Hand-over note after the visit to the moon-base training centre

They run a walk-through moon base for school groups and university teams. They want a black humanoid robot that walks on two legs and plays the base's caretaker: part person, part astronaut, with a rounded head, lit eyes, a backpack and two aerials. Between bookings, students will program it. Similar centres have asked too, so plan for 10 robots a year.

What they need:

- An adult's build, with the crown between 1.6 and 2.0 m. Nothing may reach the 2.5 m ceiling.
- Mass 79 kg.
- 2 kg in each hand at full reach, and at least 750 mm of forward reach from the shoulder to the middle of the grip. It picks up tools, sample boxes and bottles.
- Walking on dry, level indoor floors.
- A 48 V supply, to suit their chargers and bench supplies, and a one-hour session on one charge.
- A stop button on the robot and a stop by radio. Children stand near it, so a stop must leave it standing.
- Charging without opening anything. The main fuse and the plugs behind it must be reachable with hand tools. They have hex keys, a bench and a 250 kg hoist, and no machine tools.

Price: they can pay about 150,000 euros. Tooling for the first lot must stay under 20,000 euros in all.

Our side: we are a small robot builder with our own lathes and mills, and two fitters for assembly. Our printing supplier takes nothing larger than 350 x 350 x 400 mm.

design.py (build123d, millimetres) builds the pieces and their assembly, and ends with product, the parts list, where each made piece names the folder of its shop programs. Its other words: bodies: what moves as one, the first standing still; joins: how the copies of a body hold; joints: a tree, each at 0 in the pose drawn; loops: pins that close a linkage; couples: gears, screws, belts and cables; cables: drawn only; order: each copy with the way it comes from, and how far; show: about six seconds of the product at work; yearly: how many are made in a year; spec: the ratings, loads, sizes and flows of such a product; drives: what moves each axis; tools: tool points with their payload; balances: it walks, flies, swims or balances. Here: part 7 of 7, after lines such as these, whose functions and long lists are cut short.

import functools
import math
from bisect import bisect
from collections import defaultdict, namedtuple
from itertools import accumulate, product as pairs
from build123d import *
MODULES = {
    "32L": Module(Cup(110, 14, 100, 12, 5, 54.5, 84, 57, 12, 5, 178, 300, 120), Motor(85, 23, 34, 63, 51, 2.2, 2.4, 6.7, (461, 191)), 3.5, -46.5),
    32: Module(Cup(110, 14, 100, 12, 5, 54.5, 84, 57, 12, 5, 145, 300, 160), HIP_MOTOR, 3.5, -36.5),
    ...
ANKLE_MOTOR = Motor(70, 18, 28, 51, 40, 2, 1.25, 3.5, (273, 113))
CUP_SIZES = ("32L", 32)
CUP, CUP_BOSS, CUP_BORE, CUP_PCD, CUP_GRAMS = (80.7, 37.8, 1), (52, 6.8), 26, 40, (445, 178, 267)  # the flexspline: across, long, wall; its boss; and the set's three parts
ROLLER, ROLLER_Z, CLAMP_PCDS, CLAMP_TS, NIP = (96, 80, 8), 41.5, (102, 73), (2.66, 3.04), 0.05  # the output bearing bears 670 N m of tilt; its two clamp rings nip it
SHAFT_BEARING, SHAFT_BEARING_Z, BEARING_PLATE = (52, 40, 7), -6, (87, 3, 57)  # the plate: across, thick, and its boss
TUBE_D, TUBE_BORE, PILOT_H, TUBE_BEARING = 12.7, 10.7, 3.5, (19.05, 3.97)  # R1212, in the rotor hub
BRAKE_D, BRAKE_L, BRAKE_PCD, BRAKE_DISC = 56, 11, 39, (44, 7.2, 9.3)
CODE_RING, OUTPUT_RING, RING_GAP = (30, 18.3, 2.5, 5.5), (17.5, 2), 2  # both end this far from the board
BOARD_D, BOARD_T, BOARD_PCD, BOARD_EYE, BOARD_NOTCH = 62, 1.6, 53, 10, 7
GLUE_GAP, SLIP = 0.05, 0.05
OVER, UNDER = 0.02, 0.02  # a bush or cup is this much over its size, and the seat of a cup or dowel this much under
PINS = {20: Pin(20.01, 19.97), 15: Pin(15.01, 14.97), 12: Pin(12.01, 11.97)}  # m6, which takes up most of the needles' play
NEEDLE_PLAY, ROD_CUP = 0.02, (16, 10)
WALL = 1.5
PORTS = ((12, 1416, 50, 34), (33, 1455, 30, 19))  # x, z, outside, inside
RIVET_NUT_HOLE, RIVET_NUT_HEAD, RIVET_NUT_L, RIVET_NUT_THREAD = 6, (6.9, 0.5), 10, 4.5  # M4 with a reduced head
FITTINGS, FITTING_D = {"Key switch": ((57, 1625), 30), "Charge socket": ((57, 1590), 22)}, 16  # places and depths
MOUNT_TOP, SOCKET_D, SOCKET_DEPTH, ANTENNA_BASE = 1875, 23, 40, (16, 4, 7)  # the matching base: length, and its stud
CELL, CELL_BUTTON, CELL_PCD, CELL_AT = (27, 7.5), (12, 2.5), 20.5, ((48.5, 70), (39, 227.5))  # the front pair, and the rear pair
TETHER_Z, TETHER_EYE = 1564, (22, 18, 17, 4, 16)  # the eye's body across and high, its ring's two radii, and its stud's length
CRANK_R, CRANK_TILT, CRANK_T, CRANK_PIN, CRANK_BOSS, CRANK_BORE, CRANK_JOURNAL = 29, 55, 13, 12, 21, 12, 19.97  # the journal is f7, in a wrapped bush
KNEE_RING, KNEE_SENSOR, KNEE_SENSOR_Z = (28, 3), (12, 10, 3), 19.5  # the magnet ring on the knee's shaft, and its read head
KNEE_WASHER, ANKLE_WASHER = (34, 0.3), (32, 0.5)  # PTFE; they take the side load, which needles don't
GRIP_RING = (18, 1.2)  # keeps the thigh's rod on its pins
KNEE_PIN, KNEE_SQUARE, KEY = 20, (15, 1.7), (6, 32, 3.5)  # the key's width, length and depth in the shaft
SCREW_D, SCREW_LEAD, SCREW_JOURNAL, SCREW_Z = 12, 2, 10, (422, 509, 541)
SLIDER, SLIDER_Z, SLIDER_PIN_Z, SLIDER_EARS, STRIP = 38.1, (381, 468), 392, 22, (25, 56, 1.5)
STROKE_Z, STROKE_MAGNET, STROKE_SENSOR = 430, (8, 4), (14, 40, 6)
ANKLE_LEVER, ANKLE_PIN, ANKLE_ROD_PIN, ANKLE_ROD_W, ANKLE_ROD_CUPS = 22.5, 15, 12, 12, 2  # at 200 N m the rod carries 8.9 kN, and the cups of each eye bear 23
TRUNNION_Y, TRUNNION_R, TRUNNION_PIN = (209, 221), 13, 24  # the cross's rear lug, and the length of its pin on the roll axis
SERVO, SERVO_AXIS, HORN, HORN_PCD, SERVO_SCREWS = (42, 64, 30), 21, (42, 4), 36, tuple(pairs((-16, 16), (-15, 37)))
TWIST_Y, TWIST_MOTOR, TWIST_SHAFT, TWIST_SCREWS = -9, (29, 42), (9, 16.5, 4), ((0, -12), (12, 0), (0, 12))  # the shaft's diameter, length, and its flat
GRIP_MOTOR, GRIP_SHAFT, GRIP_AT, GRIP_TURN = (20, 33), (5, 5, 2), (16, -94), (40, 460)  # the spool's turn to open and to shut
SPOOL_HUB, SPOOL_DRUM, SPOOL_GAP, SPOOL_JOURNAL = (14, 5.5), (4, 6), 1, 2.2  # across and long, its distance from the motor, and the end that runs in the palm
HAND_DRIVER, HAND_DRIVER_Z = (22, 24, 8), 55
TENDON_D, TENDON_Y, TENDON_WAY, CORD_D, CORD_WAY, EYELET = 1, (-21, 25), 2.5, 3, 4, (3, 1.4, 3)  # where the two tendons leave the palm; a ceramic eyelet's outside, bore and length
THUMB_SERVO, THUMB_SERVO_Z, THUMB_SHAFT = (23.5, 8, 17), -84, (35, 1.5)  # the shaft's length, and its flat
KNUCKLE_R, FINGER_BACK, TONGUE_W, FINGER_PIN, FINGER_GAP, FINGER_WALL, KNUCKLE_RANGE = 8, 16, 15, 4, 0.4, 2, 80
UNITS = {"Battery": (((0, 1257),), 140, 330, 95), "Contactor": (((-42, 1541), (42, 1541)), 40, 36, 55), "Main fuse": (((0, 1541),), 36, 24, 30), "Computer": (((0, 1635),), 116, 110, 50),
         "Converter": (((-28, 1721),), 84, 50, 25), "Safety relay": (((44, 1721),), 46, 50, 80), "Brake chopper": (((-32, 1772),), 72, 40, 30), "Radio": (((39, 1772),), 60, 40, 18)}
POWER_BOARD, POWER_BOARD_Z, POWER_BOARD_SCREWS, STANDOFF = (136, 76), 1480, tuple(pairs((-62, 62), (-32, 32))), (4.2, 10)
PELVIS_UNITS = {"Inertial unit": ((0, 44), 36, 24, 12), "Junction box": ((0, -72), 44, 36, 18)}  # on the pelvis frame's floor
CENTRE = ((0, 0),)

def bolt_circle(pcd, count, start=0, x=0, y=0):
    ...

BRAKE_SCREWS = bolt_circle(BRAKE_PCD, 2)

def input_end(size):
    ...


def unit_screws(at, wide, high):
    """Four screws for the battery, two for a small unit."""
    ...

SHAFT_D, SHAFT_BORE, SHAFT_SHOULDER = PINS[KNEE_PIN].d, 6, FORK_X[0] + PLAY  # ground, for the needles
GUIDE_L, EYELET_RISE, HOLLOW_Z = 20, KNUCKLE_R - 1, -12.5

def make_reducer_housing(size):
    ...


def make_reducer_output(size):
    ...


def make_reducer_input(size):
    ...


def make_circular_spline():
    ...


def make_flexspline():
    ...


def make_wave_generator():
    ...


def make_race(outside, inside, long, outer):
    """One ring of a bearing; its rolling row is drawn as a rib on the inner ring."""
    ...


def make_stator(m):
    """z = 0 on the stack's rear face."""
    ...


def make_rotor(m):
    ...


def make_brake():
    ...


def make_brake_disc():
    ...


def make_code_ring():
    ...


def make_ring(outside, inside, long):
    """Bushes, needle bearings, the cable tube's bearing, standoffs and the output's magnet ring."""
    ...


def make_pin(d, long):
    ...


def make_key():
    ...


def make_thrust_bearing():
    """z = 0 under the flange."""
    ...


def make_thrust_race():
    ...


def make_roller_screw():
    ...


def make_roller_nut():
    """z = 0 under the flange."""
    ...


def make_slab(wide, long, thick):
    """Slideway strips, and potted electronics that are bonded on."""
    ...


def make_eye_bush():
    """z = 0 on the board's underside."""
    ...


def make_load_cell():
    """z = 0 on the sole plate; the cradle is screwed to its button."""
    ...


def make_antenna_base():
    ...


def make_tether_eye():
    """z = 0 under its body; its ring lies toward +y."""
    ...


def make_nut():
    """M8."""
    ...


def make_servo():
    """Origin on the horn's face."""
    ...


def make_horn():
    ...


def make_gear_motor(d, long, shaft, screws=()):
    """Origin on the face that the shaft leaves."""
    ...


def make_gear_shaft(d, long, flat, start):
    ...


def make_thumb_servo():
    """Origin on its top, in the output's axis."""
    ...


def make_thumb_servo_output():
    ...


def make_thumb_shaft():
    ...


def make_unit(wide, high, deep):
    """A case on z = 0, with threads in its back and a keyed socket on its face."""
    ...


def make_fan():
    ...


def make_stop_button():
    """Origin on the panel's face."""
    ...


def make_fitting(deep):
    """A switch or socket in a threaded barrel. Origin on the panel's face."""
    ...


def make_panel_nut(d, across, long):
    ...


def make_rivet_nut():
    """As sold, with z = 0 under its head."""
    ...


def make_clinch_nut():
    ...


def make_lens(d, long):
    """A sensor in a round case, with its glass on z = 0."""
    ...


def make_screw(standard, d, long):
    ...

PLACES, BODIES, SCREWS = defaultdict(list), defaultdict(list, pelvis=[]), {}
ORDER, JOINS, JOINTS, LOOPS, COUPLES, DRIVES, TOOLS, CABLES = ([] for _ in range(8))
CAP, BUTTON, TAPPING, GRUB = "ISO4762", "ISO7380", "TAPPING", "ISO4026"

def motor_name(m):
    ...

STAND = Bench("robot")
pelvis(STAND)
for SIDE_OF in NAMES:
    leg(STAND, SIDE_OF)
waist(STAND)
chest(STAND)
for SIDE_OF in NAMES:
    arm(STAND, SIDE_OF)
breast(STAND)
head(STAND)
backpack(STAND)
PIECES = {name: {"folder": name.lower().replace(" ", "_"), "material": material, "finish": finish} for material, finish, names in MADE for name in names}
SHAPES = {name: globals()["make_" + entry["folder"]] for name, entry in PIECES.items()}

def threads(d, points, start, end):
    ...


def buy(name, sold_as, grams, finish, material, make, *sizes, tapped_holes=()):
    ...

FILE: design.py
def buy_all():
    for size, (g, _, _, _) in MODULES.items():
        if size in CUP_SIZES:
            sold_as = f"strain wave reducer, cup component set 32, high-torque series, {g.ratio} to 1, 178 N m, wave generator without hub, bore {CUP_BORE}"
            for part, grams, make in zip(("Circular spline", "Flexspline", "Wave generator"), CUP_GRAMS, (make_circular_spline, make_flexspline, make_wave_generator)):
                buy(f"{part} {size}", sold_as, grams, "steel", "alloy steel", make)
            continue
        sold_as = f"strain wave reducer, hollow unit {size}, {g.ratio} to 1, {g.rated} N m, bore {g.bore}" + {25: ", high-torque series, two dowel holes in the output", 14: ", reduced flange"}.get(size, "")
        buy(f"Reducer housing {size}", sold_as, g.grams[0], "blackened steel", "alloy steel", make_reducer_housing, size)
        buy(f"Reducer output {size}", sold_as, g.grams[1], "steel", "bearing steel", make_reducer_output, size, tapped_holes=threads(g.out_screw, bolt_circle(g.out_pcd, g.out_holes), g.out, g.out - 1.5 * g.out_screw))
        buy(f"Reducer input {size}", sold_as, g.grams[2], "steel", "alloy steel", make_reducer_input, size, tapped_holes=threads(3, bolt_circle(g.in_pcd, 6), input_end(size), input_end(size) + 4.5))
    for name, sold_as, sizes, weights in (("Crossed roller", "slim crossed roller bearing 80 x 96 x 8, full complement, sealed, 15.5 kN", ROLLER, (70, 58)), ("Shaft bearing", "sealed thin section ball bearing 40 x 52 x 7, 61808-2RS", SHAFT_BEARING, (17, 15))):
        for ring, grams in zip(("outer", "inner"), weights):
            buy(f"{name} {ring}", sold_as, grams, "steel", "bearing steel", make_race, *sizes, ring == "outer")
    for m in [*(entry.motor for entry in MODULES.values()), ANKLE_MOTOR]:
        sold_as = f"frameless torque motor with potted stator {m.od} x {m.stack} and thermistor, 48 V, bore {m.bore}, {m.torque} N m"
        buy(f"Stator {motor_name(m)}", sold_as, m.grams[0], "copper", "laminated steel and potted copper", make_stator, m)
        buy(f"Rotor {motor_name(m)}", sold_as, m.grams[1], "nickel", "steel ring with neodymium magnets", make_rotor, m)
    brake = f"spring-applied brake {BRAKE_D} x {BRAKE_L}, 24 V 7 W, 1.5 N m"
    buy("Brake", brake, 105, "blackened steel", "steel", make_brake, tapped_holes=threads(3, BRAKE_SCREWS, 0, 5))
    buy("Brake disc", brake, 10, "brown plastic", "friction lining on steel", make_brake_disc)
    buy("Code ring", "reflective encoder code ring 30 x 19, 1440 lines, on an aluminium hub", 6, "aluminium", "aluminium", make_code_ring)
    buy("Tube bearing", "shielded ball bearing R1212, 12.7 x 19.05 x 3.97", 3, "steel", "bearing steel", make_ring, TUBE_BEARING[0] + OVER, TUBE_D + SLIP, TUBE_BEARING[1])
    buy("Eye bush", f"push-in cable bush for a {BOARD_EYE} mm hole, nylon", 0.1, "white plastic", "PA6", make_eye_bush)
    buy("Output magnet ring", "encoder magnet ring 17.5 x 12.7, diametral", 1.5, "nickel", "neodymium", make_ring, OUTPUT_RING[0], TUBE_D + GLUE_GAP, OUTPUT_RING[1])
    for code, bore, outside, long, rating, grams in (("F2012", 20, 26, 12, "full complement, 22 kN", 15), ("HK1512", 15, 21, 12, "9.4 kN", 11), ("HN1210", 12, *ROD_CUP, "full complement, 11.4 kN", 5.3)):
        buy(f"Needle bearing {code}", f"drawn cup needle bearing {code}, {bore} x {outside} x {long}, {rating}", grams, "steel", "bearing steel", make_ring, outside + OVER, PINS[bore].d + NEEDLE_PLAY, long)
    buy("Bush 20x23x10", "wrapped composite bush 20 x 23 x 10", 7.4, "bronze", "steel, bronze and PTFE", make_ring, 23 + OVER, 20.06, 10)
    buy("Knee magnet ring", "encoder magnet ring 28 x 20 x 3, diametral", 6, "nickel", "neodymium", make_ring, KNEE_RING[0], SHAFT_D + GLUE_GAP, KNEE_RING[1])
    buy("Knee sensor", "absolute off-axis magnetic angle sensor, 14 bit, 3.3 V, PWM output, potted", 1, "#26282a plastic", "cased unit", make_slab, *KNEE_SENSOR)
    for bore, (outside, thick) in ((KNEE_PIN, KNEE_WASHER), (ANKLE_PIN, ANKLE_WASHER)):
        buy(f"Thrust washer {bore}", f"PTFE thrust washer {bore} x {outside} x {thick}, etched for bonding", 0.4, "#26282a plastic", "carbon-filled PTFE", make_ring, outside, bore + 0.3, thick)
    for d, long in ((20, 80), (15, 90), (ANKLE_PIN, TRUNNION_PIN), (12, 24), (12, 32), (12, 45), (5, 10), (6, 20), (8, 12)):
        buy(f"Dowel {d}x{long}", f"hardened and ground dowel pin {d} m6 x {long}, steel, ISO 8734", round(d * d * long * 0.00617, 1), "steel", "hardened steel", make_pin, d + 0.01, long)
    buy("Grip ring", "grooveless retaining clip for a 12 mm shaft, 1.2 thick, spring steel", 0.9, "blackened steel", "spring steel", make_ring, GRIP_RING[0], CRANK_PIN, GRIP_RING[1])
    buy("Key", f"square-ended parallel key DIN6885 B {KEY[0]} x {KEY[0]} x {KEY[1]}, steel C45", 9, "steel", "steel C45", make_key)
    thrust, screw = "flanged double angular contact thrust bearing 10 x 34 x 20", f"planetary roller screw and nut {SCREW_D} x {SCREW_LEAD}, 13 kN, 119 long, end machined"
    buy("Thrust bearing", thrust, 120, "steel", "bearing steel", make_thrust_bearing)
    buy("Thrust race", thrust, 40, "steel", "bearing steel", make_thrust_race)
    buy("Roller screw", screw, 90, "steel", "hardened steel", make_roller_screw, tapped_holes=threads(5, CENTRE, SCREW_Z[2], SCREW_Z[2] - 10))
    buy("Roller nut", screw, 137, "steel", "hardened steel", make_roller_nut)
    buy("Slideway strip", "PTFE slideway strip 25 x 56 x 1.5, etched for bonding", 5, "brown plastic", "bronze-filled PTFE", make_slab, *STRIP)
    buy("Stroke magnet", "disc magnet 8 x 4", 1.5, "nickel", "neodymium", make_pin, *STROKE_MAGNET)
    buy("Stroke sensor", "absolute linear Hall sensor, 28 mm stroke, 3.3 V, potted", 6, "#26282a plastic", "cased unit", make_slab, *STROKE_SENSOR)
    buy("Hand driver", "two-axis micro servo drive 12 to 60 V, 2 x 1.5 A, with a 7.4 V servo port, CAN, fused, potted", 9, "#26282a plastic", "cased unit", make_slab, *HAND_DRIVER)
    top = CELL[1] + CELL_BUTTON[1]
    buy("Load cell", "tension and compression load cell 27 x 7.5, 5000 N, M5, with 3.3 V amplifier", 24, "stainless steel", "stainless steel", make_load_cell, tapped_holes=threads(5, CENTRE, top, top - 8))
    long, stud, reach = ANTENNA_BASE
    buy("Antenna base", "half-wave antenna matching base 11 x 16, 50 ohm, with M4 stud and coaxial lead", 6, "black plastic", "brass and PTFE", make_antenna_base, tapped_holes=[{**threads(stud, CENTRE, long, long + reach)[0], "male": True}])
    buy("Tether eye", "swivel lifting eye M8, 300 kg in any direction", 95, "blackened steel", "forged steel", make_tether_eye, tapped_holes=[{**threads(8, CENTRE, 0, -TETHER_EYE[4])[0], "male": True}])
    servo = "bus servo 20 W, 24 V, 150 to 1 spur gearbox, 2 N m, with encoder"
    buy("Servo", servo, 140, "black plastic", "aluminium", make_servo, tapped_holes=threads(2.5, SERVO_SCREWS, -HORN[1] - SERVO[2], 6 - HORN[1] - SERVO[2]))
    buy("Servo horn", servo, 20, "aluminium", "aluminium", make_horn, tapped_holes=threads(2.5, bolt_circle(HORN_PCD, 8), 0, 0.2 - HORN[1]))
    twist = "flat brushless motor 48 V 10 W with encoder on a size 8 strain wave gearhead, 100 to 1, four-point output bearing for 3.4 N m of tilt"
    grip = "flat brushless motor 48 V 8 W with encoder on a size 5 strain wave gearhead, 100 to 1"
    buy("Twist motor", twist, 140, "steel", "steel", make_gear_motor, *TWIST_MOTOR, TWIST_SHAFT[0], TWIST_SCREWS, tapped_holes=threads(2.5, TWIST_SCREWS, 0, -4))
    buy("Twist shaft", twist, 13, "steel", "steel", make_gear_shaft, *TWIST_SHAFT, 7)
    buy("Grip motor", grip, 52, "steel", "steel", make_gear_motor, *GRIP_MOTOR, GRIP_SHAFT[0])
    buy("Grip shaft", grip, 2, "steel", "steel", make_gear_shaft, *GRIP_SHAFT, SPOOL_GAP)
    small = "micro servo 7.4 V 2 W with steel gears, 0.5 N m, and a flatted socket for a 4 mm shaft"
    buy("Thumb servo", small, 8, "black plastic", "aluminium", make_thumb_servo)
    buy("Thumb servo output", small, 1, "steel", "steel", make_thumb_servo_output)
    buy("Thumb shaft", f"flatted shaft {FINGER_PIN} x {THUMB_SHAFT[0]}, stainless steel", 3.2, "stainless steel", "stainless steel", make_thumb_shaft)
    buy("Eyelet", "polished ceramic thread guide 3 x 1.4 x 3, with rounded mouths", 0.1, "white plastic", "alumina", make_ring, *EYELET)
    for unit, sold_as, grams in (("Battery", "lithium battery 48 V (54.6 V full) 20 Ah, 80 A, with management board, thermistor, key input and charging port", 5200), ("Contactor", "DC contactor 48 V 100 A, coil 24 V 4 W", 150),
                                 ("Main fuse", "fuse 50 A 58 V in its holder", 40), ("Computer", "embedded computer 12 V 40 W, with four CAN ports", 480), ("Converter", "DC converter 48 V to 24, 12 and 5 V, 300 W, fused input, current-limited outputs", 200),
                                 ("Safety relay", "two-channel safety relay 24 V 2 W, with timed outputs", 160), ("Brake chopper", "brake chopper 57 V 25 A, with resistor for 100 W, 1.4 kW for 2 s", 150), ("Radio", "radio and radio stop receiver 12 V 3 W", 50),
                                 ("Inertial unit", "inertial measurement unit 9 to 36 V 0.5 W, CAN", 15), ("Junction box", "power and CAN junction 48 V 60 A, ways fused at 40, 40 and 10 A, and one for 24 V", 35)):
        wide, high, deep = {**UNITS, **PELVIS_UNITS}[unit][1:]
        buy(unit, sold_as, grams, "#26282a plastic", "cased unit", make_unit, wide, high, deep, tapped_holes=threads(4, unit_screws((0, 0), wide, high), 0, 7))
    buy("Rivet nut", "blind rivet nut M4, reduced head, sheet 0.5-3, steel", 1.1, "zinc steel", "zinc steel", make_rivet_nut, tapped_holes=threads(4, CENTRE, RIVET_NUT_THREAD - RIVET_NUT_L, -RIVET_NUT_L))
    buy("Fan", "fan 40 x 10, 12 V 1 W", 14, "black plastic", "PBT", make_fan)
    stop, thread = "one-piece emergency stop button 22 mm with its nut, twist release, 2 NC", {"d": 22, "pitch": 1.5, "from": [0, 0, -WALL], "to": [0, 0, -WALL - 6]}
    buy("Stop button", stop, 51, "red plastic", "PA6", make_stop_button, tapped_holes=[{"male": True, **thread}])
    buy("Stop button nut", stop, 4, "black plastic", "PA6", make_panel_nut, 22, 29, 6, tapped_holes=[{"male": False, **thread}])
    thread = {"d": FITTING_D, "pitch": 1, "from": [0, 0, -WALL], "to": [0, 0, -WALL - 3]}
    for (name, (_, deep)), sold_as in zip(FITTINGS.items(), ("key switch 16 mm with its nut, 48 V 1 A", "shrouded charging socket 16 mm with its nut, 60 V 5 A")):
        buy(name, sold_as, 14, "nickel", "zinc and PA6", make_fitting, deep, tapped_holes=[{"male": True, **thread}])
        buy(f"{name} nut", sold_as, 3, "nickel", "brass", make_panel_nut, FITTING_D, 21, 3, tapped_holes=[{"male": False, **thread}])
    buy("Camera", "camera 5 V 2 W in a 34 mm case", 35, "black glass", "glass and aluminium", make_lens, PORTS[0][3] - 0.1, 24)
    buy("Range sensor", "range sensor 5 V 1 W in a 19 mm case", 12, "black glass", "glass and aluminium", make_lens, PORTS[1][3] - 0.1, 24)
    buy("Speaker", "sealed film loudspeaker 28 x 5, 8 ohm, 0.5 W", 6, "black plastic", "steel and film", make_pin, 28, 5)
    buy("Microphone", "electret microphone 6 x 3, 2 V", 0.3, "aluminium", "aluminium", make_pin, 6, 3)
    for name, sold_as, make in (*((name, f"{standard} {'M' * (standard != TAPPING)}{d}x{long}", functools.partial(make_screw, standard, d, long)) for name, (standard, d, long) in SCREWS.items()),
                                *((f"Pin 4x{long}", f"ISO2338 4x{long}", functools.partial(make_pin, FINGER_PIN, long)) for long in (GUIDE_L, 30)),
                                ("Nut M8", "ISO4032 M8", make_nut), ("Clinch nut", "CLINCH M3", make_clinch_nut), ("Standoff", f"STANDOFF M3x{STANDOFF[1]}", functools.partial(make_ring, STANDOFF[0], 3, STANDOFF[1]))):
        PIECES[name], SHAPES[name] = {"bought": sold_as, "finish": "blackened steel"}, make


buy_all()


if __name__ == "__main__":
    piece = {name: make() for name, make in SHAPES.items()}
    assembly = Compound(children=[
        *[at * piece["Thigh shell"] for at in PLACES["Thigh shell"]],  # Thigh shell
        *[at * piece["Thigh panel"] for at in PLACES["Thigh panel"]],  # Thigh panel
        *[at * piece["Shoulder shell"] for at in PLACES["Shoulder shell"]],  # Shoulder shell
        *[at * piece["Shoulder panel"] for at in PLACES["Shoulder panel"]],  # Shoulder panel
        *[at * piece["Upper sleeve left"] for at in PLACES["Upper sleeve left"]],  # Upper sleeve left
        *[at * piece["Upper sleeve right"] for at in PLACES["Upper sleeve right"]],  # Upper sleeve right
        *[at * piece["Forearm sleeve"] for at in PLACES["Forearm sleeve"]],  # Forearm sleeve
        *[at * piece["Calf cover"] for at in PLACES["Calf cover"]],  # Calf cover
        *[at * piece["Shin sleeve"] for at in PLACES["Shin sleeve"]],  # Shin sleeve
        *[at * piece["Shin lid"] for at in PLACES["Shin lid"]],  # Shin lid
        *[at * piece["Foot cover"] for at in PLACES["Foot cover"]],  # Foot cover
        *[at * piece["Pelvis band"] for at in PLACES["Pelvis band"]],  # Pelvis band
        *[at * piece["Pelvis hatch"] for at in PLACES["Pelvis hatch"]],  # Pelvis hatch
        *[at * piece["Pelvis cover left"] for at in PLACES["Pelvis cover left"]],  # Pelvis cover left
        *[at * piece["Pelvis cover right"] for at in PLACES["Pelvis cover right"]],  # Pelvis cover right
        *[at * piece["Strut cover"] for at in PLACES["Strut cover"]],  # Strut cover
        *[at * piece["Strut lid"] for at in PLACES["Strut lid"]],  # Strut lid
        *[at * piece["Breast shell"] for at in PLACES["Breast shell"]],  # Breast shell
        *[at * piece["Hump shell"] for at in PLACES["Hump shell"]],  # Hump shell
        *[at * piece["Chest box"] for at in PLACES["Chest box"]],  # Chest box
        *[at * piece["Flank cover"] for at in PLACES["Flank cover"]],  # Flank cover
        *[at * piece["Dome"] for at in PLACES["Dome"]],  # Dome
        *[at * piece["Ear"] for at in PLACES["Ear"]],  # Ear
        *[at * piece["Head frame"] for at in PLACES["Head frame"]],  # Head frame
        *[at * piece["Neck post"] for at in PLACES["Neck post"]],  # Neck post
        *[at * piece["Pack hatch"] for at in PLACES["Pack hatch"]],  # Pack hatch
        *[at * piece["Pack rib"] for at in PLACES["Pack rib"]],  # Pack rib
        *[at * piece["Pack middle"] for at in PLACES["Pack middle"]],  # Pack middle
        *[at * piece["Pack floor"] for at in PLACES["Pack floor"]],  # Pack floor
        *[at * piece["Pack cap"] for at in PLACES["Pack cap"]],  # Pack cap
        *[at * piece["Antenna mount"] for at in PLACES["Antenna mount"]],  # Antenna mount
        *[at * piece["Antenna tip"] for at in PLACES["Antenna tip"]],  # Antenna tip
        *[at * piece["Palm left"] for at in PLACES["Palm left"]],  # Palm left
        *[at * piece["Palm right"] for at in PLACES["Palm right"]],  # Palm right
        *[at * piece["Palm lid left"] for at in PLACES["Palm lid left"]],  # Palm lid left
        *[at * piece["Palm lid right"] for at in PLACES["Palm lid right"]],  # Palm lid right
        *[at * piece["Finger base"] for at in PLACES["Finger base"]],  # Finger base
        *[at * piece["Finger tip"] for at in PLACES["Finger tip"]],  # Finger tip
        *[at * piece["Thumb base"] for at in PLACES["Thumb base"]],  # Thumb base
        *[at * piece["Thigh rim front"] for at in PLACES["Thigh rim front"]],  # Thigh rim front
        *[at * piece["Thigh rim rear"] for at in PLACES["Thigh rim rear"]],  # Thigh rim rear
        *[at * piece["Shoulder rim"] for at in PLACES["Shoulder rim"]],  # Shoulder rim
        *[at * piece["Muzzle"] for at in PLACES["Muzzle"]],  # Muzzle
        *[at * piece["Thigh lug"] for at in PLACES["Thigh lug"]],  # Thigh lug
        *[at * piece["Shoulder collar"] for at in PLACES["Shoulder collar"]],  # Shoulder collar
        *[at * piece["Knee cover"] for at in PLACES["Knee cover"]],  # Knee cover
        *[at * piece["Shin fork cover"] for at in PLACES["Shin fork cover"]],  # Shin fork cover
        *[at * piece["Toe cap"] for at in PLACES["Toe cap"]],  # Toe cap
        *[at * piece["Heel spur"] for at in PLACES["Heel spur"]],  # Heel spur
        *[at * piece["Hip collar"] for at in PLACES["Hip collar"]],  # Hip collar
        *[at * piece["Ankle cap"] for at in PLACES["Ankle cap"]],  # Ankle cap
        *[at * piece["Driver cap"] for at in PLACES["Driver cap"]],  # Driver cap
        *[at * piece["Cable bush"] for at in PLACES["Cable bush"]],  # Cable bush
        *[at * piece["Pack bush"] for at in PLACES["Pack bush"]],  # Pack bush
        *[at * piece["Lobe"] for at in PLACES["Lobe"]],  # Lobe
        *[at * piece["Antenna lobe"] for at in PLACES["Antenna lobe"]],  # Antenna lobe
        *[at * piece["Knee spacer"] for at in PLACES["Knee spacer"]],  # Knee spacer
        *[at * piece["Eye"] for at in PLACES["Eye"]],  # Eye
        *[at * piece["Sole"] for at in PLACES["Sole"]],  # Sole
        *[at * piece["Finger pad"] for at in PLACES["Finger pad"]],  # Finger pad
        *[at * piece["Driver board"] for at in PLACES["Driver board"]],  # Driver board
        *[at * piece["Power board"] for at in PLACES["Power board"]],  # Power board
        *[at * piece["Head board"] for at in PLACES["Head board"]],  # Head board
        *[at * piece["Motor can 32L"] for at in PLACES["Motor can 32L"]],  # Motor can 32L
        *[at * piece["Motor can 32"] for at in PLACES["Motor can 32"]],  # Motor can 32
        *[at * piece["Motor can 25"] for at in PLACES["Motor can 25"]],  # Motor can 25
        *[at * piece["Motor can 20"] for at in PLACES["Motor can 20"]],  # Motor can 20
        *[at * piece["Motor can 17"] for at in PLACES["Motor can 17"]],  # Motor can 17
        *[at * piece["Motor can 14"] for at in PLACES["Motor can 14"]],  # Motor can 14
        *[at * piece["Cable tube 32L"] for at in PLACES["Cable tube 32L"]],  # Cable tube 32L
        *[at * piece["Cable tube 32"] for at in PLACES["Cable tube 32"]],  # Cable tube 32
        *[at * piece["Cable tube 25"] for at in PLACES["Cable tube 25"]],  # Cable tube 25
        *[at * piece["Cable tube 20"] for at in PLACES["Cable tube 20"]],  # Cable tube 20
        *[at * piece["Cable tube 17"] for at in PLACES["Cable tube 17"]],  # Cable tube 17
        *[at * piece["Cable tube 14"] for at in PLACES["Cable tube 14"]],  # Cable tube 14
        *[at * piece["Pilot 25"] for at in PLACES["Pilot 25"]],  # Pilot 25
        *[at * piece["Pilot 20"] for at in PLACES["Pilot 20"]],  # Pilot 20
        *[at * piece["Pilot 17"] for at in PLACES["Pilot 17"]],  # Pilot 17
        *[at * piece["Pilot 14"] for at in PLACES["Pilot 14"]],  # Pilot 14
        *[at * piece["Rotor shaft 32L"] for at in PLACES["Rotor shaft 32L"]],  # Rotor shaft 32L
        *[at * piece["Rotor shaft 32"] for at in PLACES["Rotor shaft 32"]],  # Rotor shaft 32
        *[at * piece["Bearing plate"] for at in PLACES["Bearing plate"]],  # Bearing plate
        *[at * piece["Rotor hub 25"] for at in PLACES["Rotor hub 25"]],  # Rotor hub 25
        *[at * piece["Rotor hub 20"] for at in PLACES["Rotor hub 20"]],  # Rotor hub 20
        *[at * piece["Rotor hub 17"] for at in PLACES["Rotor hub 17"]],  # Rotor hub 17
        *[at * piece["Ankle can"] for at in PLACES["Ankle can"]],  # Ankle can
        *[at * piece["Shin tube"] for at in PLACES["Shin tube"]],  # Shin tube
        *[at * piece["Shin head"] for at in PLACES["Shin head"]],  # Shin head
        *[at * piece["Arm bracket"] for at in PLACES["Arm bracket"]],  # Arm bracket
        *[at * piece["Knee head"] for at in PLACES["Knee head"]],  # Knee head
        *[at * piece["Foot ring"] for at in PLACES["Foot ring"]],  # Foot ring
        *[at * piece["Gusset"] for at in PLACES["Gusset"]],  # Gusset
        *[at * piece["Mirrored gusset"] for at in PLACES["Mirrored gusset"]],  # Mirrored gusset
        *[at * piece["Foot bridge"] for at in PLACES["Foot bridge"]],  # Foot bridge
        *[at * piece["Ankle spacer"] for at in PLACES["Ankle spacer"]],  # Ankle spacer
        *[at * piece["Pelvis frame"] for at in PLACES["Pelvis frame"]],  # Pelvis frame
        *[at * piece["Wrist ring"] for at in PLACES["Wrist ring"]],  # Wrist ring
        *[at * piece["Elbow crank"] for at in PLACES["Elbow crank"]],  # Elbow crank
        *[at * piece["Lug ring"] for at in PLACES["Lug ring"]],  # Lug ring
        *[at * piece["Camera ring"] for at in PLACES["Camera ring"]],  # Camera ring
        *[at * piece["Sensor ring"] for at in PLACES["Sensor ring"]],  # Sensor ring
        *[at * piece["Flank stud"] for at in PLACES["Flank stud"]],  # Flank stud
        *[at * piece["Chest frame"] for at in PLACES["Chest frame"]],  # Chest frame

        *[at * piece["Pack spacer"] for at in PLACES["Pack spacer"]],  # Pack spacer
        *[at * piece["Waist plate"] for at in PLACES["Waist plate"]],  # Waist plate
        *[at * piece["Strut"] for at in PLACES["Strut"]],  # Strut
        *[at * piece["Strut head"] for at in PLACES["Strut head"]],  # Strut head
        *[at * piece["Elbow cover"] for at in PLACES["Elbow cover"]],  # Elbow cover
        *[at * piece["Wrist cover"] for at in PLACES["Wrist cover"]],  # Wrist cover
        *[at * piece["Wrist drum"] for at in PLACES["Wrist drum"]],  # Wrist drum
        *[at * piece["Mirrored wrist drum"] for at in PLACES["Mirrored wrist drum"]],  # Mirrored wrist drum
        *[at * piece["Knee block left"] for at in PLACES["Knee block left"]],  # Knee block left
        *[at * piece["Knee block right"] for at in PLACES["Knee block right"]],  # Knee block right
        *[at * piece["Ankle cross"] for at in PLACES["Ankle cross"]],  # Ankle cross
        *[at * piece["Hip yoke"] for at in PLACES["Hip yoke"]],  # Hip yoke
        *[at * piece["Shoulder yoke"] for at in PLACES["Shoulder yoke"]],  # Shoulder yoke
        *[at * piece["Inner cheek"] for at in PLACES["Inner cheek"]],  # Inner cheek
        *[at * piece["Outer cheek"] for at in PLACES["Outer cheek"]],  # Outer cheek
        *[at * piece["Shin cheek"] for at in PLACES["Shin cheek"]],  # Shin cheek
        *[at * piece["Sole plate"] for at in PLACES["Sole plate"]],  # Sole plate
        *[at * piece["Waist hub"] for at in PLACES["Waist hub"]],  # Waist hub
        *[at * piece["Arm core"] for at in PLACES["Arm core"]],  # Arm core
        *[at * piece["Forearm spar"] for at in PLACES["Forearm spar"]],  # Forearm spar
        *[at * piece["Rotor hub 14"] for at in PLACES["Rotor hub 14"]],  # Rotor hub 14
        *[at * piece["Spool"] for at in PLACES["Spool"]],  # Spool
        *[at * piece["Thigh bracket"] for at in PLACES["Thigh bracket"]],  # Thigh bracket
        *[at * piece["Thigh rod"] for at in PLACES["Thigh rod"]],  # Thigh rod
        *[at * piece["Knee rod"] for at in PLACES["Knee rod"]],  # Knee rod
        *[at * piece["Bell crank"] for at in PLACES["Bell crank"]],  # Bell crank
        *[at * piece["Ankle hub"] for at in PLACES["Ankle hub"]],  # Ankle hub
        *[at * piece["Slider"] for at in PLACES["Slider"]],  # Slider
        *[at * piece["Ankle rod"] for at in PLACES["Ankle rod"]],  # Ankle rod
        *[at * piece["Ankle lever"] for at in PLACES["Ankle lever"]],  # Ankle lever
        *[at * piece["Long antenna"] for at in PLACES["Long antenna"]],  # Long antenna
        *[at * piece["Short antenna"] for at in PLACES["Short antenna"]],  # Short antenna
        *[at * piece["Gear case"] for at in PLACES["Gear case"]],  # Gear case
        *[at * piece["Output flange"] for at in PLACES["Output flange"]],  # Output flange
        *[at * piece["Outer clamp"] for at in PLACES["Outer clamp"]],  # Outer clamp
        *[at * piece["Inner clamp"] for at in PLACES["Inner clamp"]],  # Inner clamp
        *[at * piece["Cup washer"] for at in PLACES["Cup washer"]],  # Cup washer
        *[at * piece["Pack frame"] for at in PLACES["Pack frame"]],  # Pack frame
        *[at * piece["Wrist cap"] for at in PLACES["Wrist cap"]],  # Wrist cap
        *[at * piece["Neck bracket"] for at in PLACES["Neck bracket"]],  # Neck bracket
        *[at * piece["Battery tray"] for at in PLACES["Battery tray"]],  # Battery tray
        *[at * piece["Crank"] for at in PLACES["Crank"]],  # Crank
        *[at * piece["Knee lever"] for at in PLACES["Knee lever"]],  # Knee lever
        *[at * piece["Knee shaft"] for at in PLACES["Knee shaft"]],  # Knee shaft
        *[at * piece["Circular spline 32L"] for at in PLACES["Circular spline 32L"]],  # Circular spline 32L
        *[at * piece["Flexspline 32L"] for at in PLACES["Flexspline 32L"]],  # Flexspline 32L
        *[at * piece["Wave generator 32L"] for at in PLACES["Wave generator 32L"]],  # Wave generator 32L
        *[at * piece["Circular spline 32"] for at in PLACES["Circular spline 32"]],  # Circular spline 32
        *[at * piece["Flexspline 32"] for at in PLACES["Flexspline 32"]],  # Flexspline 32
        *[at * piece["Wave generator 32"] for at in PLACES["Wave generator 32"]],  # Wave generator 32
        *[at * piece["Reducer housing 25"] for at in PLACES["Reducer housing 25"]],  # Reducer housing 25
        *[at * piece["Reducer output 25"] for at in PLACES["Reducer output 25"]],  # Reducer output 25
        *[at * piece["Reducer input 25"] for at in PLACES["Reducer input 25"]],  # Reducer input 25
        *[at * piece["Reducer housing 20"] for at in PLACES["Reducer housing 20"]],  # Reducer housing 20
        *[at * piece["Reducer output 20"] for at in PLACES["Reducer output 20"]],  # Reducer output 20
        *[at * piece["Reducer input 20"] for at in PLACES["Reducer input 20"]],  # Reducer input 20
        *[at * piece["Reducer housing 17"] for at in PLACES["Reducer housing 17"]],  # Reducer housing 17
        *[at * piece["Reducer output 17"] for at in PLACES["Reducer output 17"]],  # Reducer output 17
        *[at * piece["Reducer input 17"] for at in PLACES["Reducer input 17"]],  # Reducer input 17
        *[at * piece["Reducer housing 14"] for at in PLACES["Reducer housing 14"]],  # Reducer housing 14
        *[at * piece["Reducer output 14"] for at in PLACES["Reducer output 14"]],  # Reducer output 14
        *[at * piece["Reducer input 14"] for at in PLACES["Reducer input 14"]],  # Reducer input 14
        *[at * piece["Crossed roller outer"] for at in PLACES["Crossed roller outer"]],  # Crossed roller outer
        *[at * piece["Crossed roller inner"] for at in PLACES["Crossed roller inner"]],  # Crossed roller inner
        *[at * piece["Shaft bearing outer"] for at in PLACES["Shaft bearing outer"]],  # Shaft bearing outer
        *[at * piece["Shaft bearing inner"] for at in PLACES["Shaft bearing inner"]],  # Shaft bearing inner
        *[at * piece["Stator 85x23"] for at in PLACES["Stator 85x23"]],  # Stator 85x23
        *[at * piece["Rotor 85x23"] for at in PLACES["Rotor 85x23"]],  # Rotor 85x23
        *[at * piece["Stator 85x13"] for at in PLACES["Stator 85x13"]],  # Stator 85x13
        *[at * piece["Rotor 85x13"] for at in PLACES["Rotor 85x13"]],  # Rotor 85x13
        *[at * piece["Stator 70x10"] for at in PLACES["Stator 70x10"]],  # Stator 70x10
        *[at * piece["Rotor 70x10"] for at in PLACES["Rotor 70x10"]],  # Rotor 70x10
        *[at * piece["Stator 60x10"] for at in PLACES["Stator 60x10"]],  # Stator 60x10
        *[at * piece["Rotor 60x10"] for at in PLACES["Rotor 60x10"]],  # Rotor 60x10
        *[at * piece["Stator 50x8"] for at in PLACES["Stator 50x8"]],  # Stator 50x8
        *[at * piece["Rotor 50x8"] for at in PLACES["Rotor 50x8"]],  # Rotor 50x8
        *[at * piece["Stator 70x18"] for at in PLACES["Stator 70x18"]],  # Stator 70x18
        *[at * piece["Rotor 70x18"] for at in PLACES["Rotor 70x18"]],  # Rotor 70x18
        *[at * piece["Brake"] for at in PLACES["Brake"]],  # Brake
        *[at * piece["Brake disc"] for at in PLACES["Brake disc"]],  # Brake disc
        *[at * piece["Code ring"] for at in PLACES["Code ring"]],  # Code ring
        *[at * piece["Tube bearing"] for at in PLACES["Tube bearing"]],  # Tube bearing
        *[at * piece["Eye bush"] for at in PLACES["Eye bush"]],  # Eye bush
        *[at * piece["Output magnet ring"] for at in PLACES["Output magnet ring"]],  # Output magnet ring
        *[at * piece["Needle bearing F2012"] for at in PLACES["Needle bearing F2012"]],  # Needle bearing F2012
        *[at * piece["Needle bearing HK1512"] for at in PLACES["Needle bearing HK1512"]],  # Needle bearing HK1512
        *[at * piece["Needle bearing HN1210"] for at in PLACES["Needle bearing HN1210"]],  # Needle bearing HN1210
        *[at * piece["Bush 20x23x10"] for at in PLACES["Bush 20x23x10"]],  # Bush 20x23x10
        *[at * piece["Knee magnet ring"] for at in PLACES["Knee magnet ring"]],  # Knee magnet ring
        *[at * piece["Knee sensor"] for at in PLACES["Knee sensor"]],  # Knee sensor
        *[at * piece["Thrust washer 20"] for at in PLACES["Thrust washer 20"]],  # Thrust washer 20
        *[at * piece["Thrust washer 15"] for at in PLACES["Thrust washer 15"]],  # Thrust washer 15
        *[at * piece["Dowel 20x80"] for at in PLACES["Dowel 20x80"]],  # Dowel 20x80
        *[at * piece["Dowel 15x90"] for at in PLACES["Dowel 15x90"]],  # Dowel 15x90
        *[at * piece["Dowel 15x24"] for at in PLACES["Dowel 15x24"]],  # Dowel 15x24
        *[at * piece["Dowel 12x24"] for at in PLACES["Dowel 12x24"]],  # Dowel 12x24
        *[at * piece["Dowel 12x32"] for at in PLACES["Dowel 12x32"]],  # Dowel 12x32
        *[at * piece["Dowel 12x45"] for at in PLACES["Dowel 12x45"]],  # Dowel 12x45
        *[at * piece["Dowel 5x10"] for at in PLACES["Dowel 5x10"]],  # Dowel 5x10
        *[at * piece["Dowel 6x20"] for at in PLACES["Dowel 6x20"]],  # Dowel 6x20
        *[at * piece["Dowel 8x12"] for at in PLACES["Dowel 8x12"]],  # Dowel 8x12
        *[at * piece["Grip ring"] for at in PLACES["Grip ring"]],  # Grip ring
        *[at * piece["Key"] for at in PLACES["Key"]],  # Key
        *[at * piece["Thrust bearing"] for at in PLACES["Thrust bearing"]],  # Thrust bearing
        *[at * piece["Thrust race"] for at in PLACES["Thrust race"]],  # Thrust race
        *[at * piece["Roller screw"] for at in PLACES["Roller screw"]],  # Roller screw
        *[at * piece["Roller nut"] for at in PLACES["Roller nut"]],  # Roller nut
        *[at * piece["Slideway strip"] for at in PLACES["Slideway strip"]],  # Slideway strip
        *[at * piece["Stroke magnet"] for at in PLACES["Stroke magnet"]],  # Stroke magnet
        *[at * piece["Stroke sensor"] for at in PLACES["Stroke sensor"]],  # Stroke sensor
        *[at * piece["Hand driver"] for at in PLACES["Hand driver"]],  # Hand driver
        *[at * piece["Load cell"] for at in PLACES["Load cell"]],  # Load cell
        *[at * piece["Antenna base"] for at in PLACES["Antenna base"]],  # Antenna base
        *[at * piece["Tether eye"] for at in PLACES["Tether eye"]],  # Tether eye
        *[at * piece["Servo"] for at in PLACES["Servo"]],  # Servo
        *[at * piece["Servo horn"] for at in PLACES["Servo horn"]],  # Servo horn
        *[at * piece["Twist motor"] for at in PLACES["Twist motor"]],  # Twist motor
        *[at * piece["Twist shaft"] for at in PLACES["Twist shaft"]],  # Twist shaft
        *[at * piece["Grip motor"] for at in PLACES["Grip motor"]],  # Grip motor
        *[at * piece["Grip shaft"] for at in PLACES["Grip shaft"]],  # Grip shaft
        *[at * piece["Thumb servo"] for at in PLACES["Thumb servo"]],  # Thumb servo
        *[at * piece["Thumb servo output"] for at in PLACES["Thumb servo output"]],  # Thumb servo output
        *[at * piece["Thumb shaft"] for at in PLACES["Thumb shaft"]],  # Thumb shaft
        *[at * piece["Eyelet"] for at in PLACES["Eyelet"]],  # Eyelet
        *[at * piece["Battery"] for at in PLACES["Battery"]],  # Battery
        *[at * piece["Contactor"] for at in PLACES["Contactor"]],  # Contactor
        *[at * piece["Main fuse"] for at in PLACES["Main fuse"]],  # Main fuse
        *[at * piece["Computer"] for at in PLACES["Computer"]],  # Computer
        *[at * piece["Converter"] for at in PLACES["Converter"]],  # Converter
        *[at * piece["Safety relay"] for at in PLACES["Safety relay"]],  # Safety relay
        *[at * piece["Brake chopper"] for at in PLACES["Brake chopper"]],  # Brake chopper
        *[at * piece["Radio"] for at in PLACES["Radio"]],  # Radio
        *[at * piece["Inertial unit"] for at in PLACES["Inertial unit"]],  # Inertial unit
        *[at * piece["Junction box"] for at in PLACES["Junction box"]],  # Junction box
        *[at * piece["Rivet nut"] for at in PLACES["Rivet nut"]],  # Rivet nut
        *[at * piece["Fan"] for at in PLACES["Fan"]],  # Fan
        *[at * piece["Stop button"] for at in PLACES["Stop button"]],  # Stop button
        *[at * piece["Stop button nut"] for at in PLACES["Stop button nut"]],  # Stop button nut
        *[at * piece["Key switch"] for at in PLACES["Key switch"]],  # Key switch
        *[at * piece["Key switch nut"] for at in PLACES["Key switch nut"]],  # Key switch nut
        *[at * piece["Charge socket"] for at in PLACES["Charge socket"]],  # Charge socket
        *[at * piece["Charge socket nut"] for at in PLACES["Charge socket nut"]],  # Charge socket nut
        *[at * piece["Camera"] for at in PLACES["Camera"]],  # Camera
        *[at * piece["Range sensor"] for at in PLACES["Range sensor"]],  # Range sensor
        *[at * piece["Speaker"] for at in PLACES["Speaker"]],  # Speaker
        *[at * piece["Microphone"] for at in PLACES["Microphone"]],  # Microphone
        *[at * piece["Button screw M4x8"] for at in PLACES["Button screw M4x8"]],  # Button screw M4x8
        *[at * piece["Button screw M3x6"] for at in PLACES["Button screw M3x6"]],  # Button screw M3x6
        *[at * piece["Cap screw M3x10"] for at in PLACES["Cap screw M3x10"]],  # Cap screw M3x10
        *[at * piece["Cap screw M4x16"] for at in PLACES["Cap screw M4x16"]],  # Cap screw M4x16
        *[at * piece["Cap screw M4x25"] for at in PLACES["Cap screw M4x25"]],  # Cap screw M4x25
        *[at * piece["Button screw M4x10"] for at in PLACES["Button screw M4x10"]],  # Button screw M4x10
        *[at * piece["Cap screw M4x10"] for at in PLACES["Cap screw M4x10"]],  # Cap screw M4x10
        *[at * piece["Cap screw M3x12"] for at in PLACES["Cap screw M3x12"]],  # Cap screw M3x12
        *[at * piece["Button screw M3x10"] for at in PLACES["Button screw M3x10"]],  # Button screw M3x10
        *[at * piece["Cap screw M6x20"] for at in PLACES["Cap screw M6x20"]],  # Cap screw M6x20
        *[at * piece["Cap screw M3x16"] for at in PLACES["Cap screw M3x16"]],  # Cap screw M3x16
        *[at * piece["Button screw M3x25"] for at in PLACES["Button screw M3x25"]],  # Button screw M3x25
        *[at * piece["Cap screw M5x40"] for at in PLACES["Cap screw M5x40"]],  # Cap screw M5x40
        *[at * piece["Cap screw M5x45"] for at in PLACES["Cap screw M5x45"]],  # Cap screw M5x45
        *[at * piece["Cap screw M5x20"] for at in PLACES["Cap screw M5x20"]],  # Cap screw M5x20
        *[at * piece["Cap screw M4x12"] for at in PLACES["Cap screw M4x12"]],  # Cap screw M4x12
        *[at * piece["Cap screw M6x10"] for at in PLACES["Cap screw M6x10"]],  # Cap screw M6x10
        *[at * piece["Tapping screw 2.9x13"] for at in PLACES["Tapping screw 2.9x13"]],  # Tapping screw 2.9x13
        *[at * piece["Button screw M4x12"] for at in PLACES["Button screw M4x12"]],  # Button screw M4x12
        *[at * piece["Cap screw M4x20"] for at in PLACES["Cap screw M4x20"]],  # Cap screw M4x20
        *[at * piece["Cap screw M5x12"] for at in PLACES["Cap screw M5x12"]],  # Cap screw M5x12
        *[at * piece["Cap screw M6x25"] for at in PLACES["Cap screw M6x25"]],  # Cap screw M6x25
        *[at * piece["Cap screw M6x35"] for at in PLACES["Cap screw M6x35"]],  # Cap screw M6x35
        *[at * piece["Button screw M3x8"] for at in PLACES["Button screw M3x8"]],  # Button screw M3x8
        *[at * piece["Cap screw M3x20"] for at in PLACES["Cap screw M3x20"]],  # Cap screw M3x20
        *[at * piece["Button screw M5x16"] for at in PLACES["Button screw M5x16"]],  # Button screw M5x16
        *[at * piece["Cap screw M5x25"] for at in PLACES["Cap screw M5x25"]],  # Cap screw M5x25
        *[at * piece["Button screw M3x12"] for at in PLACES["Button screw M3x12"]],  # Button screw M3x12
        *[at * piece["Cap screw M5x30"] for at in PLACES["Cap screw M5x30"]],  # Cap screw M5x30
        *[at * piece["Cap screw M5x16"] for at in PLACES["Cap screw M5x16"]],  # Cap screw M5x16
        *[at * piece["Cap screw M2.5x8"] for at in PLACES["Cap screw M2.5x8"]],  # Cap screw M2.5x8
        *[at * piece["Cap screw M4x14"] for at in PLACES["Cap screw M4x14"]],  # Cap screw M4x14
        *[at * piece["Cap screw M3x8"] for at in PLACES["Cap screw M3x8"]],  # Cap screw M3x8
        *[at * piece["Cap screw M2.5x12"] for at in PLACES["Cap screw M2.5x12"]],  # Cap screw M2.5x12
        *[at * piece["Cap screw M2.5x20"] for at in PLACES["Cap screw M2.5x20"]],  # Cap screw M2.5x20
        *[at * piece["Cap screw M3x6"] for at in PLACES["Cap screw M3x6"]],  # Cap screw M3x6
        *[at * piece["Cap screw M2.5x6"] for at in PLACES["Cap screw M2.5x6"]],  # Cap screw M2.5x6
        *[at * piece["Set screw M2.5x4"] for at in PLACES["Set screw M2.5x4"]],  # Set screw M2.5x4
        *[at * piece["Tapping screw 2.9x9.5"] for at in PLACES["Tapping screw 2.9x9.5"]],  # Tapping screw 2.9x9.5
        *[at * piece["Set screw M4x10"] for at in PLACES["Set screw M4x10"]],  # Set screw M4x10
        *[at * piece["Tapping screw 4.2x19"] for at in PLACES["Tapping screw 4.2x19"]],  # Tapping screw 4.2x19
        *[at * piece["Button screw M4x16"] for at in PLACES["Button screw M4x16"]],  # Button screw M4x16
        *[at * piece["Cap screw M6x110"] for at in PLACES["Cap screw M6x110"]],  # Cap screw M6x110
        *[at * piece["Tapping screw 2.9x16"] for at in PLACES["Tapping screw 2.9x16"]],  # Tapping screw 2.9x16
        *[at * piece["Pin 4x20"] for at in PLACES["Pin 4x20"]],  # Pin 4x20
        *[at * piece["Pin 4x30"] for at in PLACES["Pin 4x30"]],  # Pin 4x30
        *[at * piece["Nut M8"] for at in PLACES["Nut M8"]],  # Nut M8
        *[at * piece["Clinch nut"] for at in PLACES["Clinch nut"]],  # Clinch nut
        *[at * piece["Standoff"] for at in PLACES["Standoff"]],  # Standoff
    ])

product = {
    "name": "A walking humanoid with a backpack",
    "yearly": 10,
    "pieces": PIECES,
    "bodies": dict(BODIES),
    "joins": JOINS,
    # Each range is the joint's own. The controller also keeps foot from foot, a hanging arm from its thigh, a raised thigh from the pelvis (drawn in), elbow from lobe (arm back and close in), and ear from hump (past 50 of neck yaw)
    "joints": JOINTS,
    "loops": LOOPS,
    "couples": COUPLES,
    "drives": DRIVES,
    "tools": TOOLS,
    "balances": True,  # switched off on both feet, it stands on its brakes; for trials and lifting it hangs by the tether eye behind the hump
    # 48 V, 50 A (80 A for seconds): battery, main fuse, two contactors in series, power board. The key switch wakes the battery, and the charging socket goes to its own port.
    #   The first contactor fills the bus through a contact of the safety relay's second channel, a 0.63 A fuse and the board's 10 ohm resistor; the second closes half a second later.
    #   So either channel alone cuts the bus. The brake chopper lies across the bus, and starts at 57 V, above the full battery's 54.6.
    #   From the board a harness (2 x 1.5 mm2, CAN) runs down each arm behind a 20 A fuse, and a trunk (2 x 5.3 mm2, 24 V, CAN) past waist pitch, which taps it, to the junction box.
    #   The box feeds each leg (2 x 3.3 mm2, CAN) behind a 40 A fuse, and waist yaw. The computer keeps a leg under 40 A and the whole under the battery's 80.
    #   Each harness runs unbroken through the cable tubes. A driver taps it with short leads, so no board or plug carries another drive's current.
    #   A driver board has its own DC link and clamp, and bears 100 V. It feeds its own motor (26 A peak at most), pulses its brake (24 V, 0.3 A) behind a 0.75 A fuse, reads its code ring,
    #   its output magnet ring and the winding's thermistor, and lowers the current from 110 C. Brake and thermistor share a flat plug, whose leads come through the can's lead hole with the phases.
    #   The one in each foot reads the four load cells, the one in each calf the stroke sensor, and the one of each knee the angle sensor on the knee's own shaft.
    #   The hand driver in each forearm taps 48 V and CAN, and feeds the palm's two motors and, with 7.4 V, the thumb's servo.
    # 24 V, 5 A, limited in the converter: the safety relay, and through its contacts the contactors' coils and, by a cable of their own (0.75 mm2), the two neck servos.
    #   Behind a 0.5 A fuse on the power board it also goes down the trunk to the two inertial units, one on the chest frame and one in the pelvis.
    # 12 V, 6 A, from the converter: computer, radio and both fans, which blow out; air comes in at the gaps between the backpack's panels.
    # 5 V, 3 A, from the converter: head board with eyes, speaker and microphone. Camera and range sensor take theirs from the computer's ports.
    # The stop button's two channels and the radio stop work the safety relay, in stop category 1: it signals the computer, which puts both feet down,
    #   and 1.5 seconds later it drops both contactors and the neck's 24 V, whatever the computer does. The brakes close, those of ankle pitch too.
    # A harness is loose, fine-stranded ETFE cores in a braided sleeve; no core is over 3.3 across, and each bends on three of its diameters or more.
    #   The cores are threaded with their crimped contacts on; the plugs' housings click on afterwards, and come off again to change a module.
    "cables": CABLES,
    "order": ORDER + STAND.steps,
    "show": [
        {"light": True, "seconds": 0.2},
        {"move": {"waist yaw": -15, "waist pitch": 12, "neck yaw": -25, "neck pitch": 8, "right shoulder pitch": 75, "right shoulder roll": 12, "right arm twist": 20, "right elbow": 35, "right wrist pitch": 20, "right hand twist": 40, "right thumb": 94, "left thumb": 94}, "seconds": 1.4},
        {"move": {"right grip": 185, "left shoulder pitch": 80, "left shoulder roll": 15, "left arm twist": -25, "left elbow": 45, "left wrist pitch": -20, "left hand twist": -40, "left grip": 220, "left knee": 25, "left ankle pitch": 25}, "seconds": 1},
        {"move": {"waist yaw": 15, "waist pitch": 0, "neck yaw": 20, "neck pitch": -15, "right elbow": 65, "left hip pitch": 55, "left knee": 90, "left hip roll": 6, "left hip yaw": 10, "left ankle roll": 6}, "seconds": 1},
        {"move": {"left hip pitch": 0, "left knee": 25, "left hip roll": 0, "left hip yaw": 0, "left ankle roll": 0, "waist yaw": 0, "neck yaw": 0}, "seconds": 0.7},
        {"move": {"left knee": 0, "left ankle pitch": 0}, "seconds": 0.3},
        {"move": {"right knee": 25, "right ankle pitch": 25}, "seconds": 0.3},
        {"move": {"right hip pitch": 55, "right knee": 90, "right hip roll": 6, "right hip yaw": 10, "right ankle roll": 6}, "seconds": 0.7},
        {"move": {"right hip pitch": 0, "right knee": 25, "right hip roll": 0, "right hip yaw": 0, "right ankle roll": 0, "right grip": 0, "left grip": 0}, "seconds": 0.7},
        {"move": {"right knee": 0, "right ankle pitch": 0, "right thumb": 0, "left thumb": 0}, "seconds": 0.3},
    ],
    "spec": {"grams": 79000, "volts": 48},
}
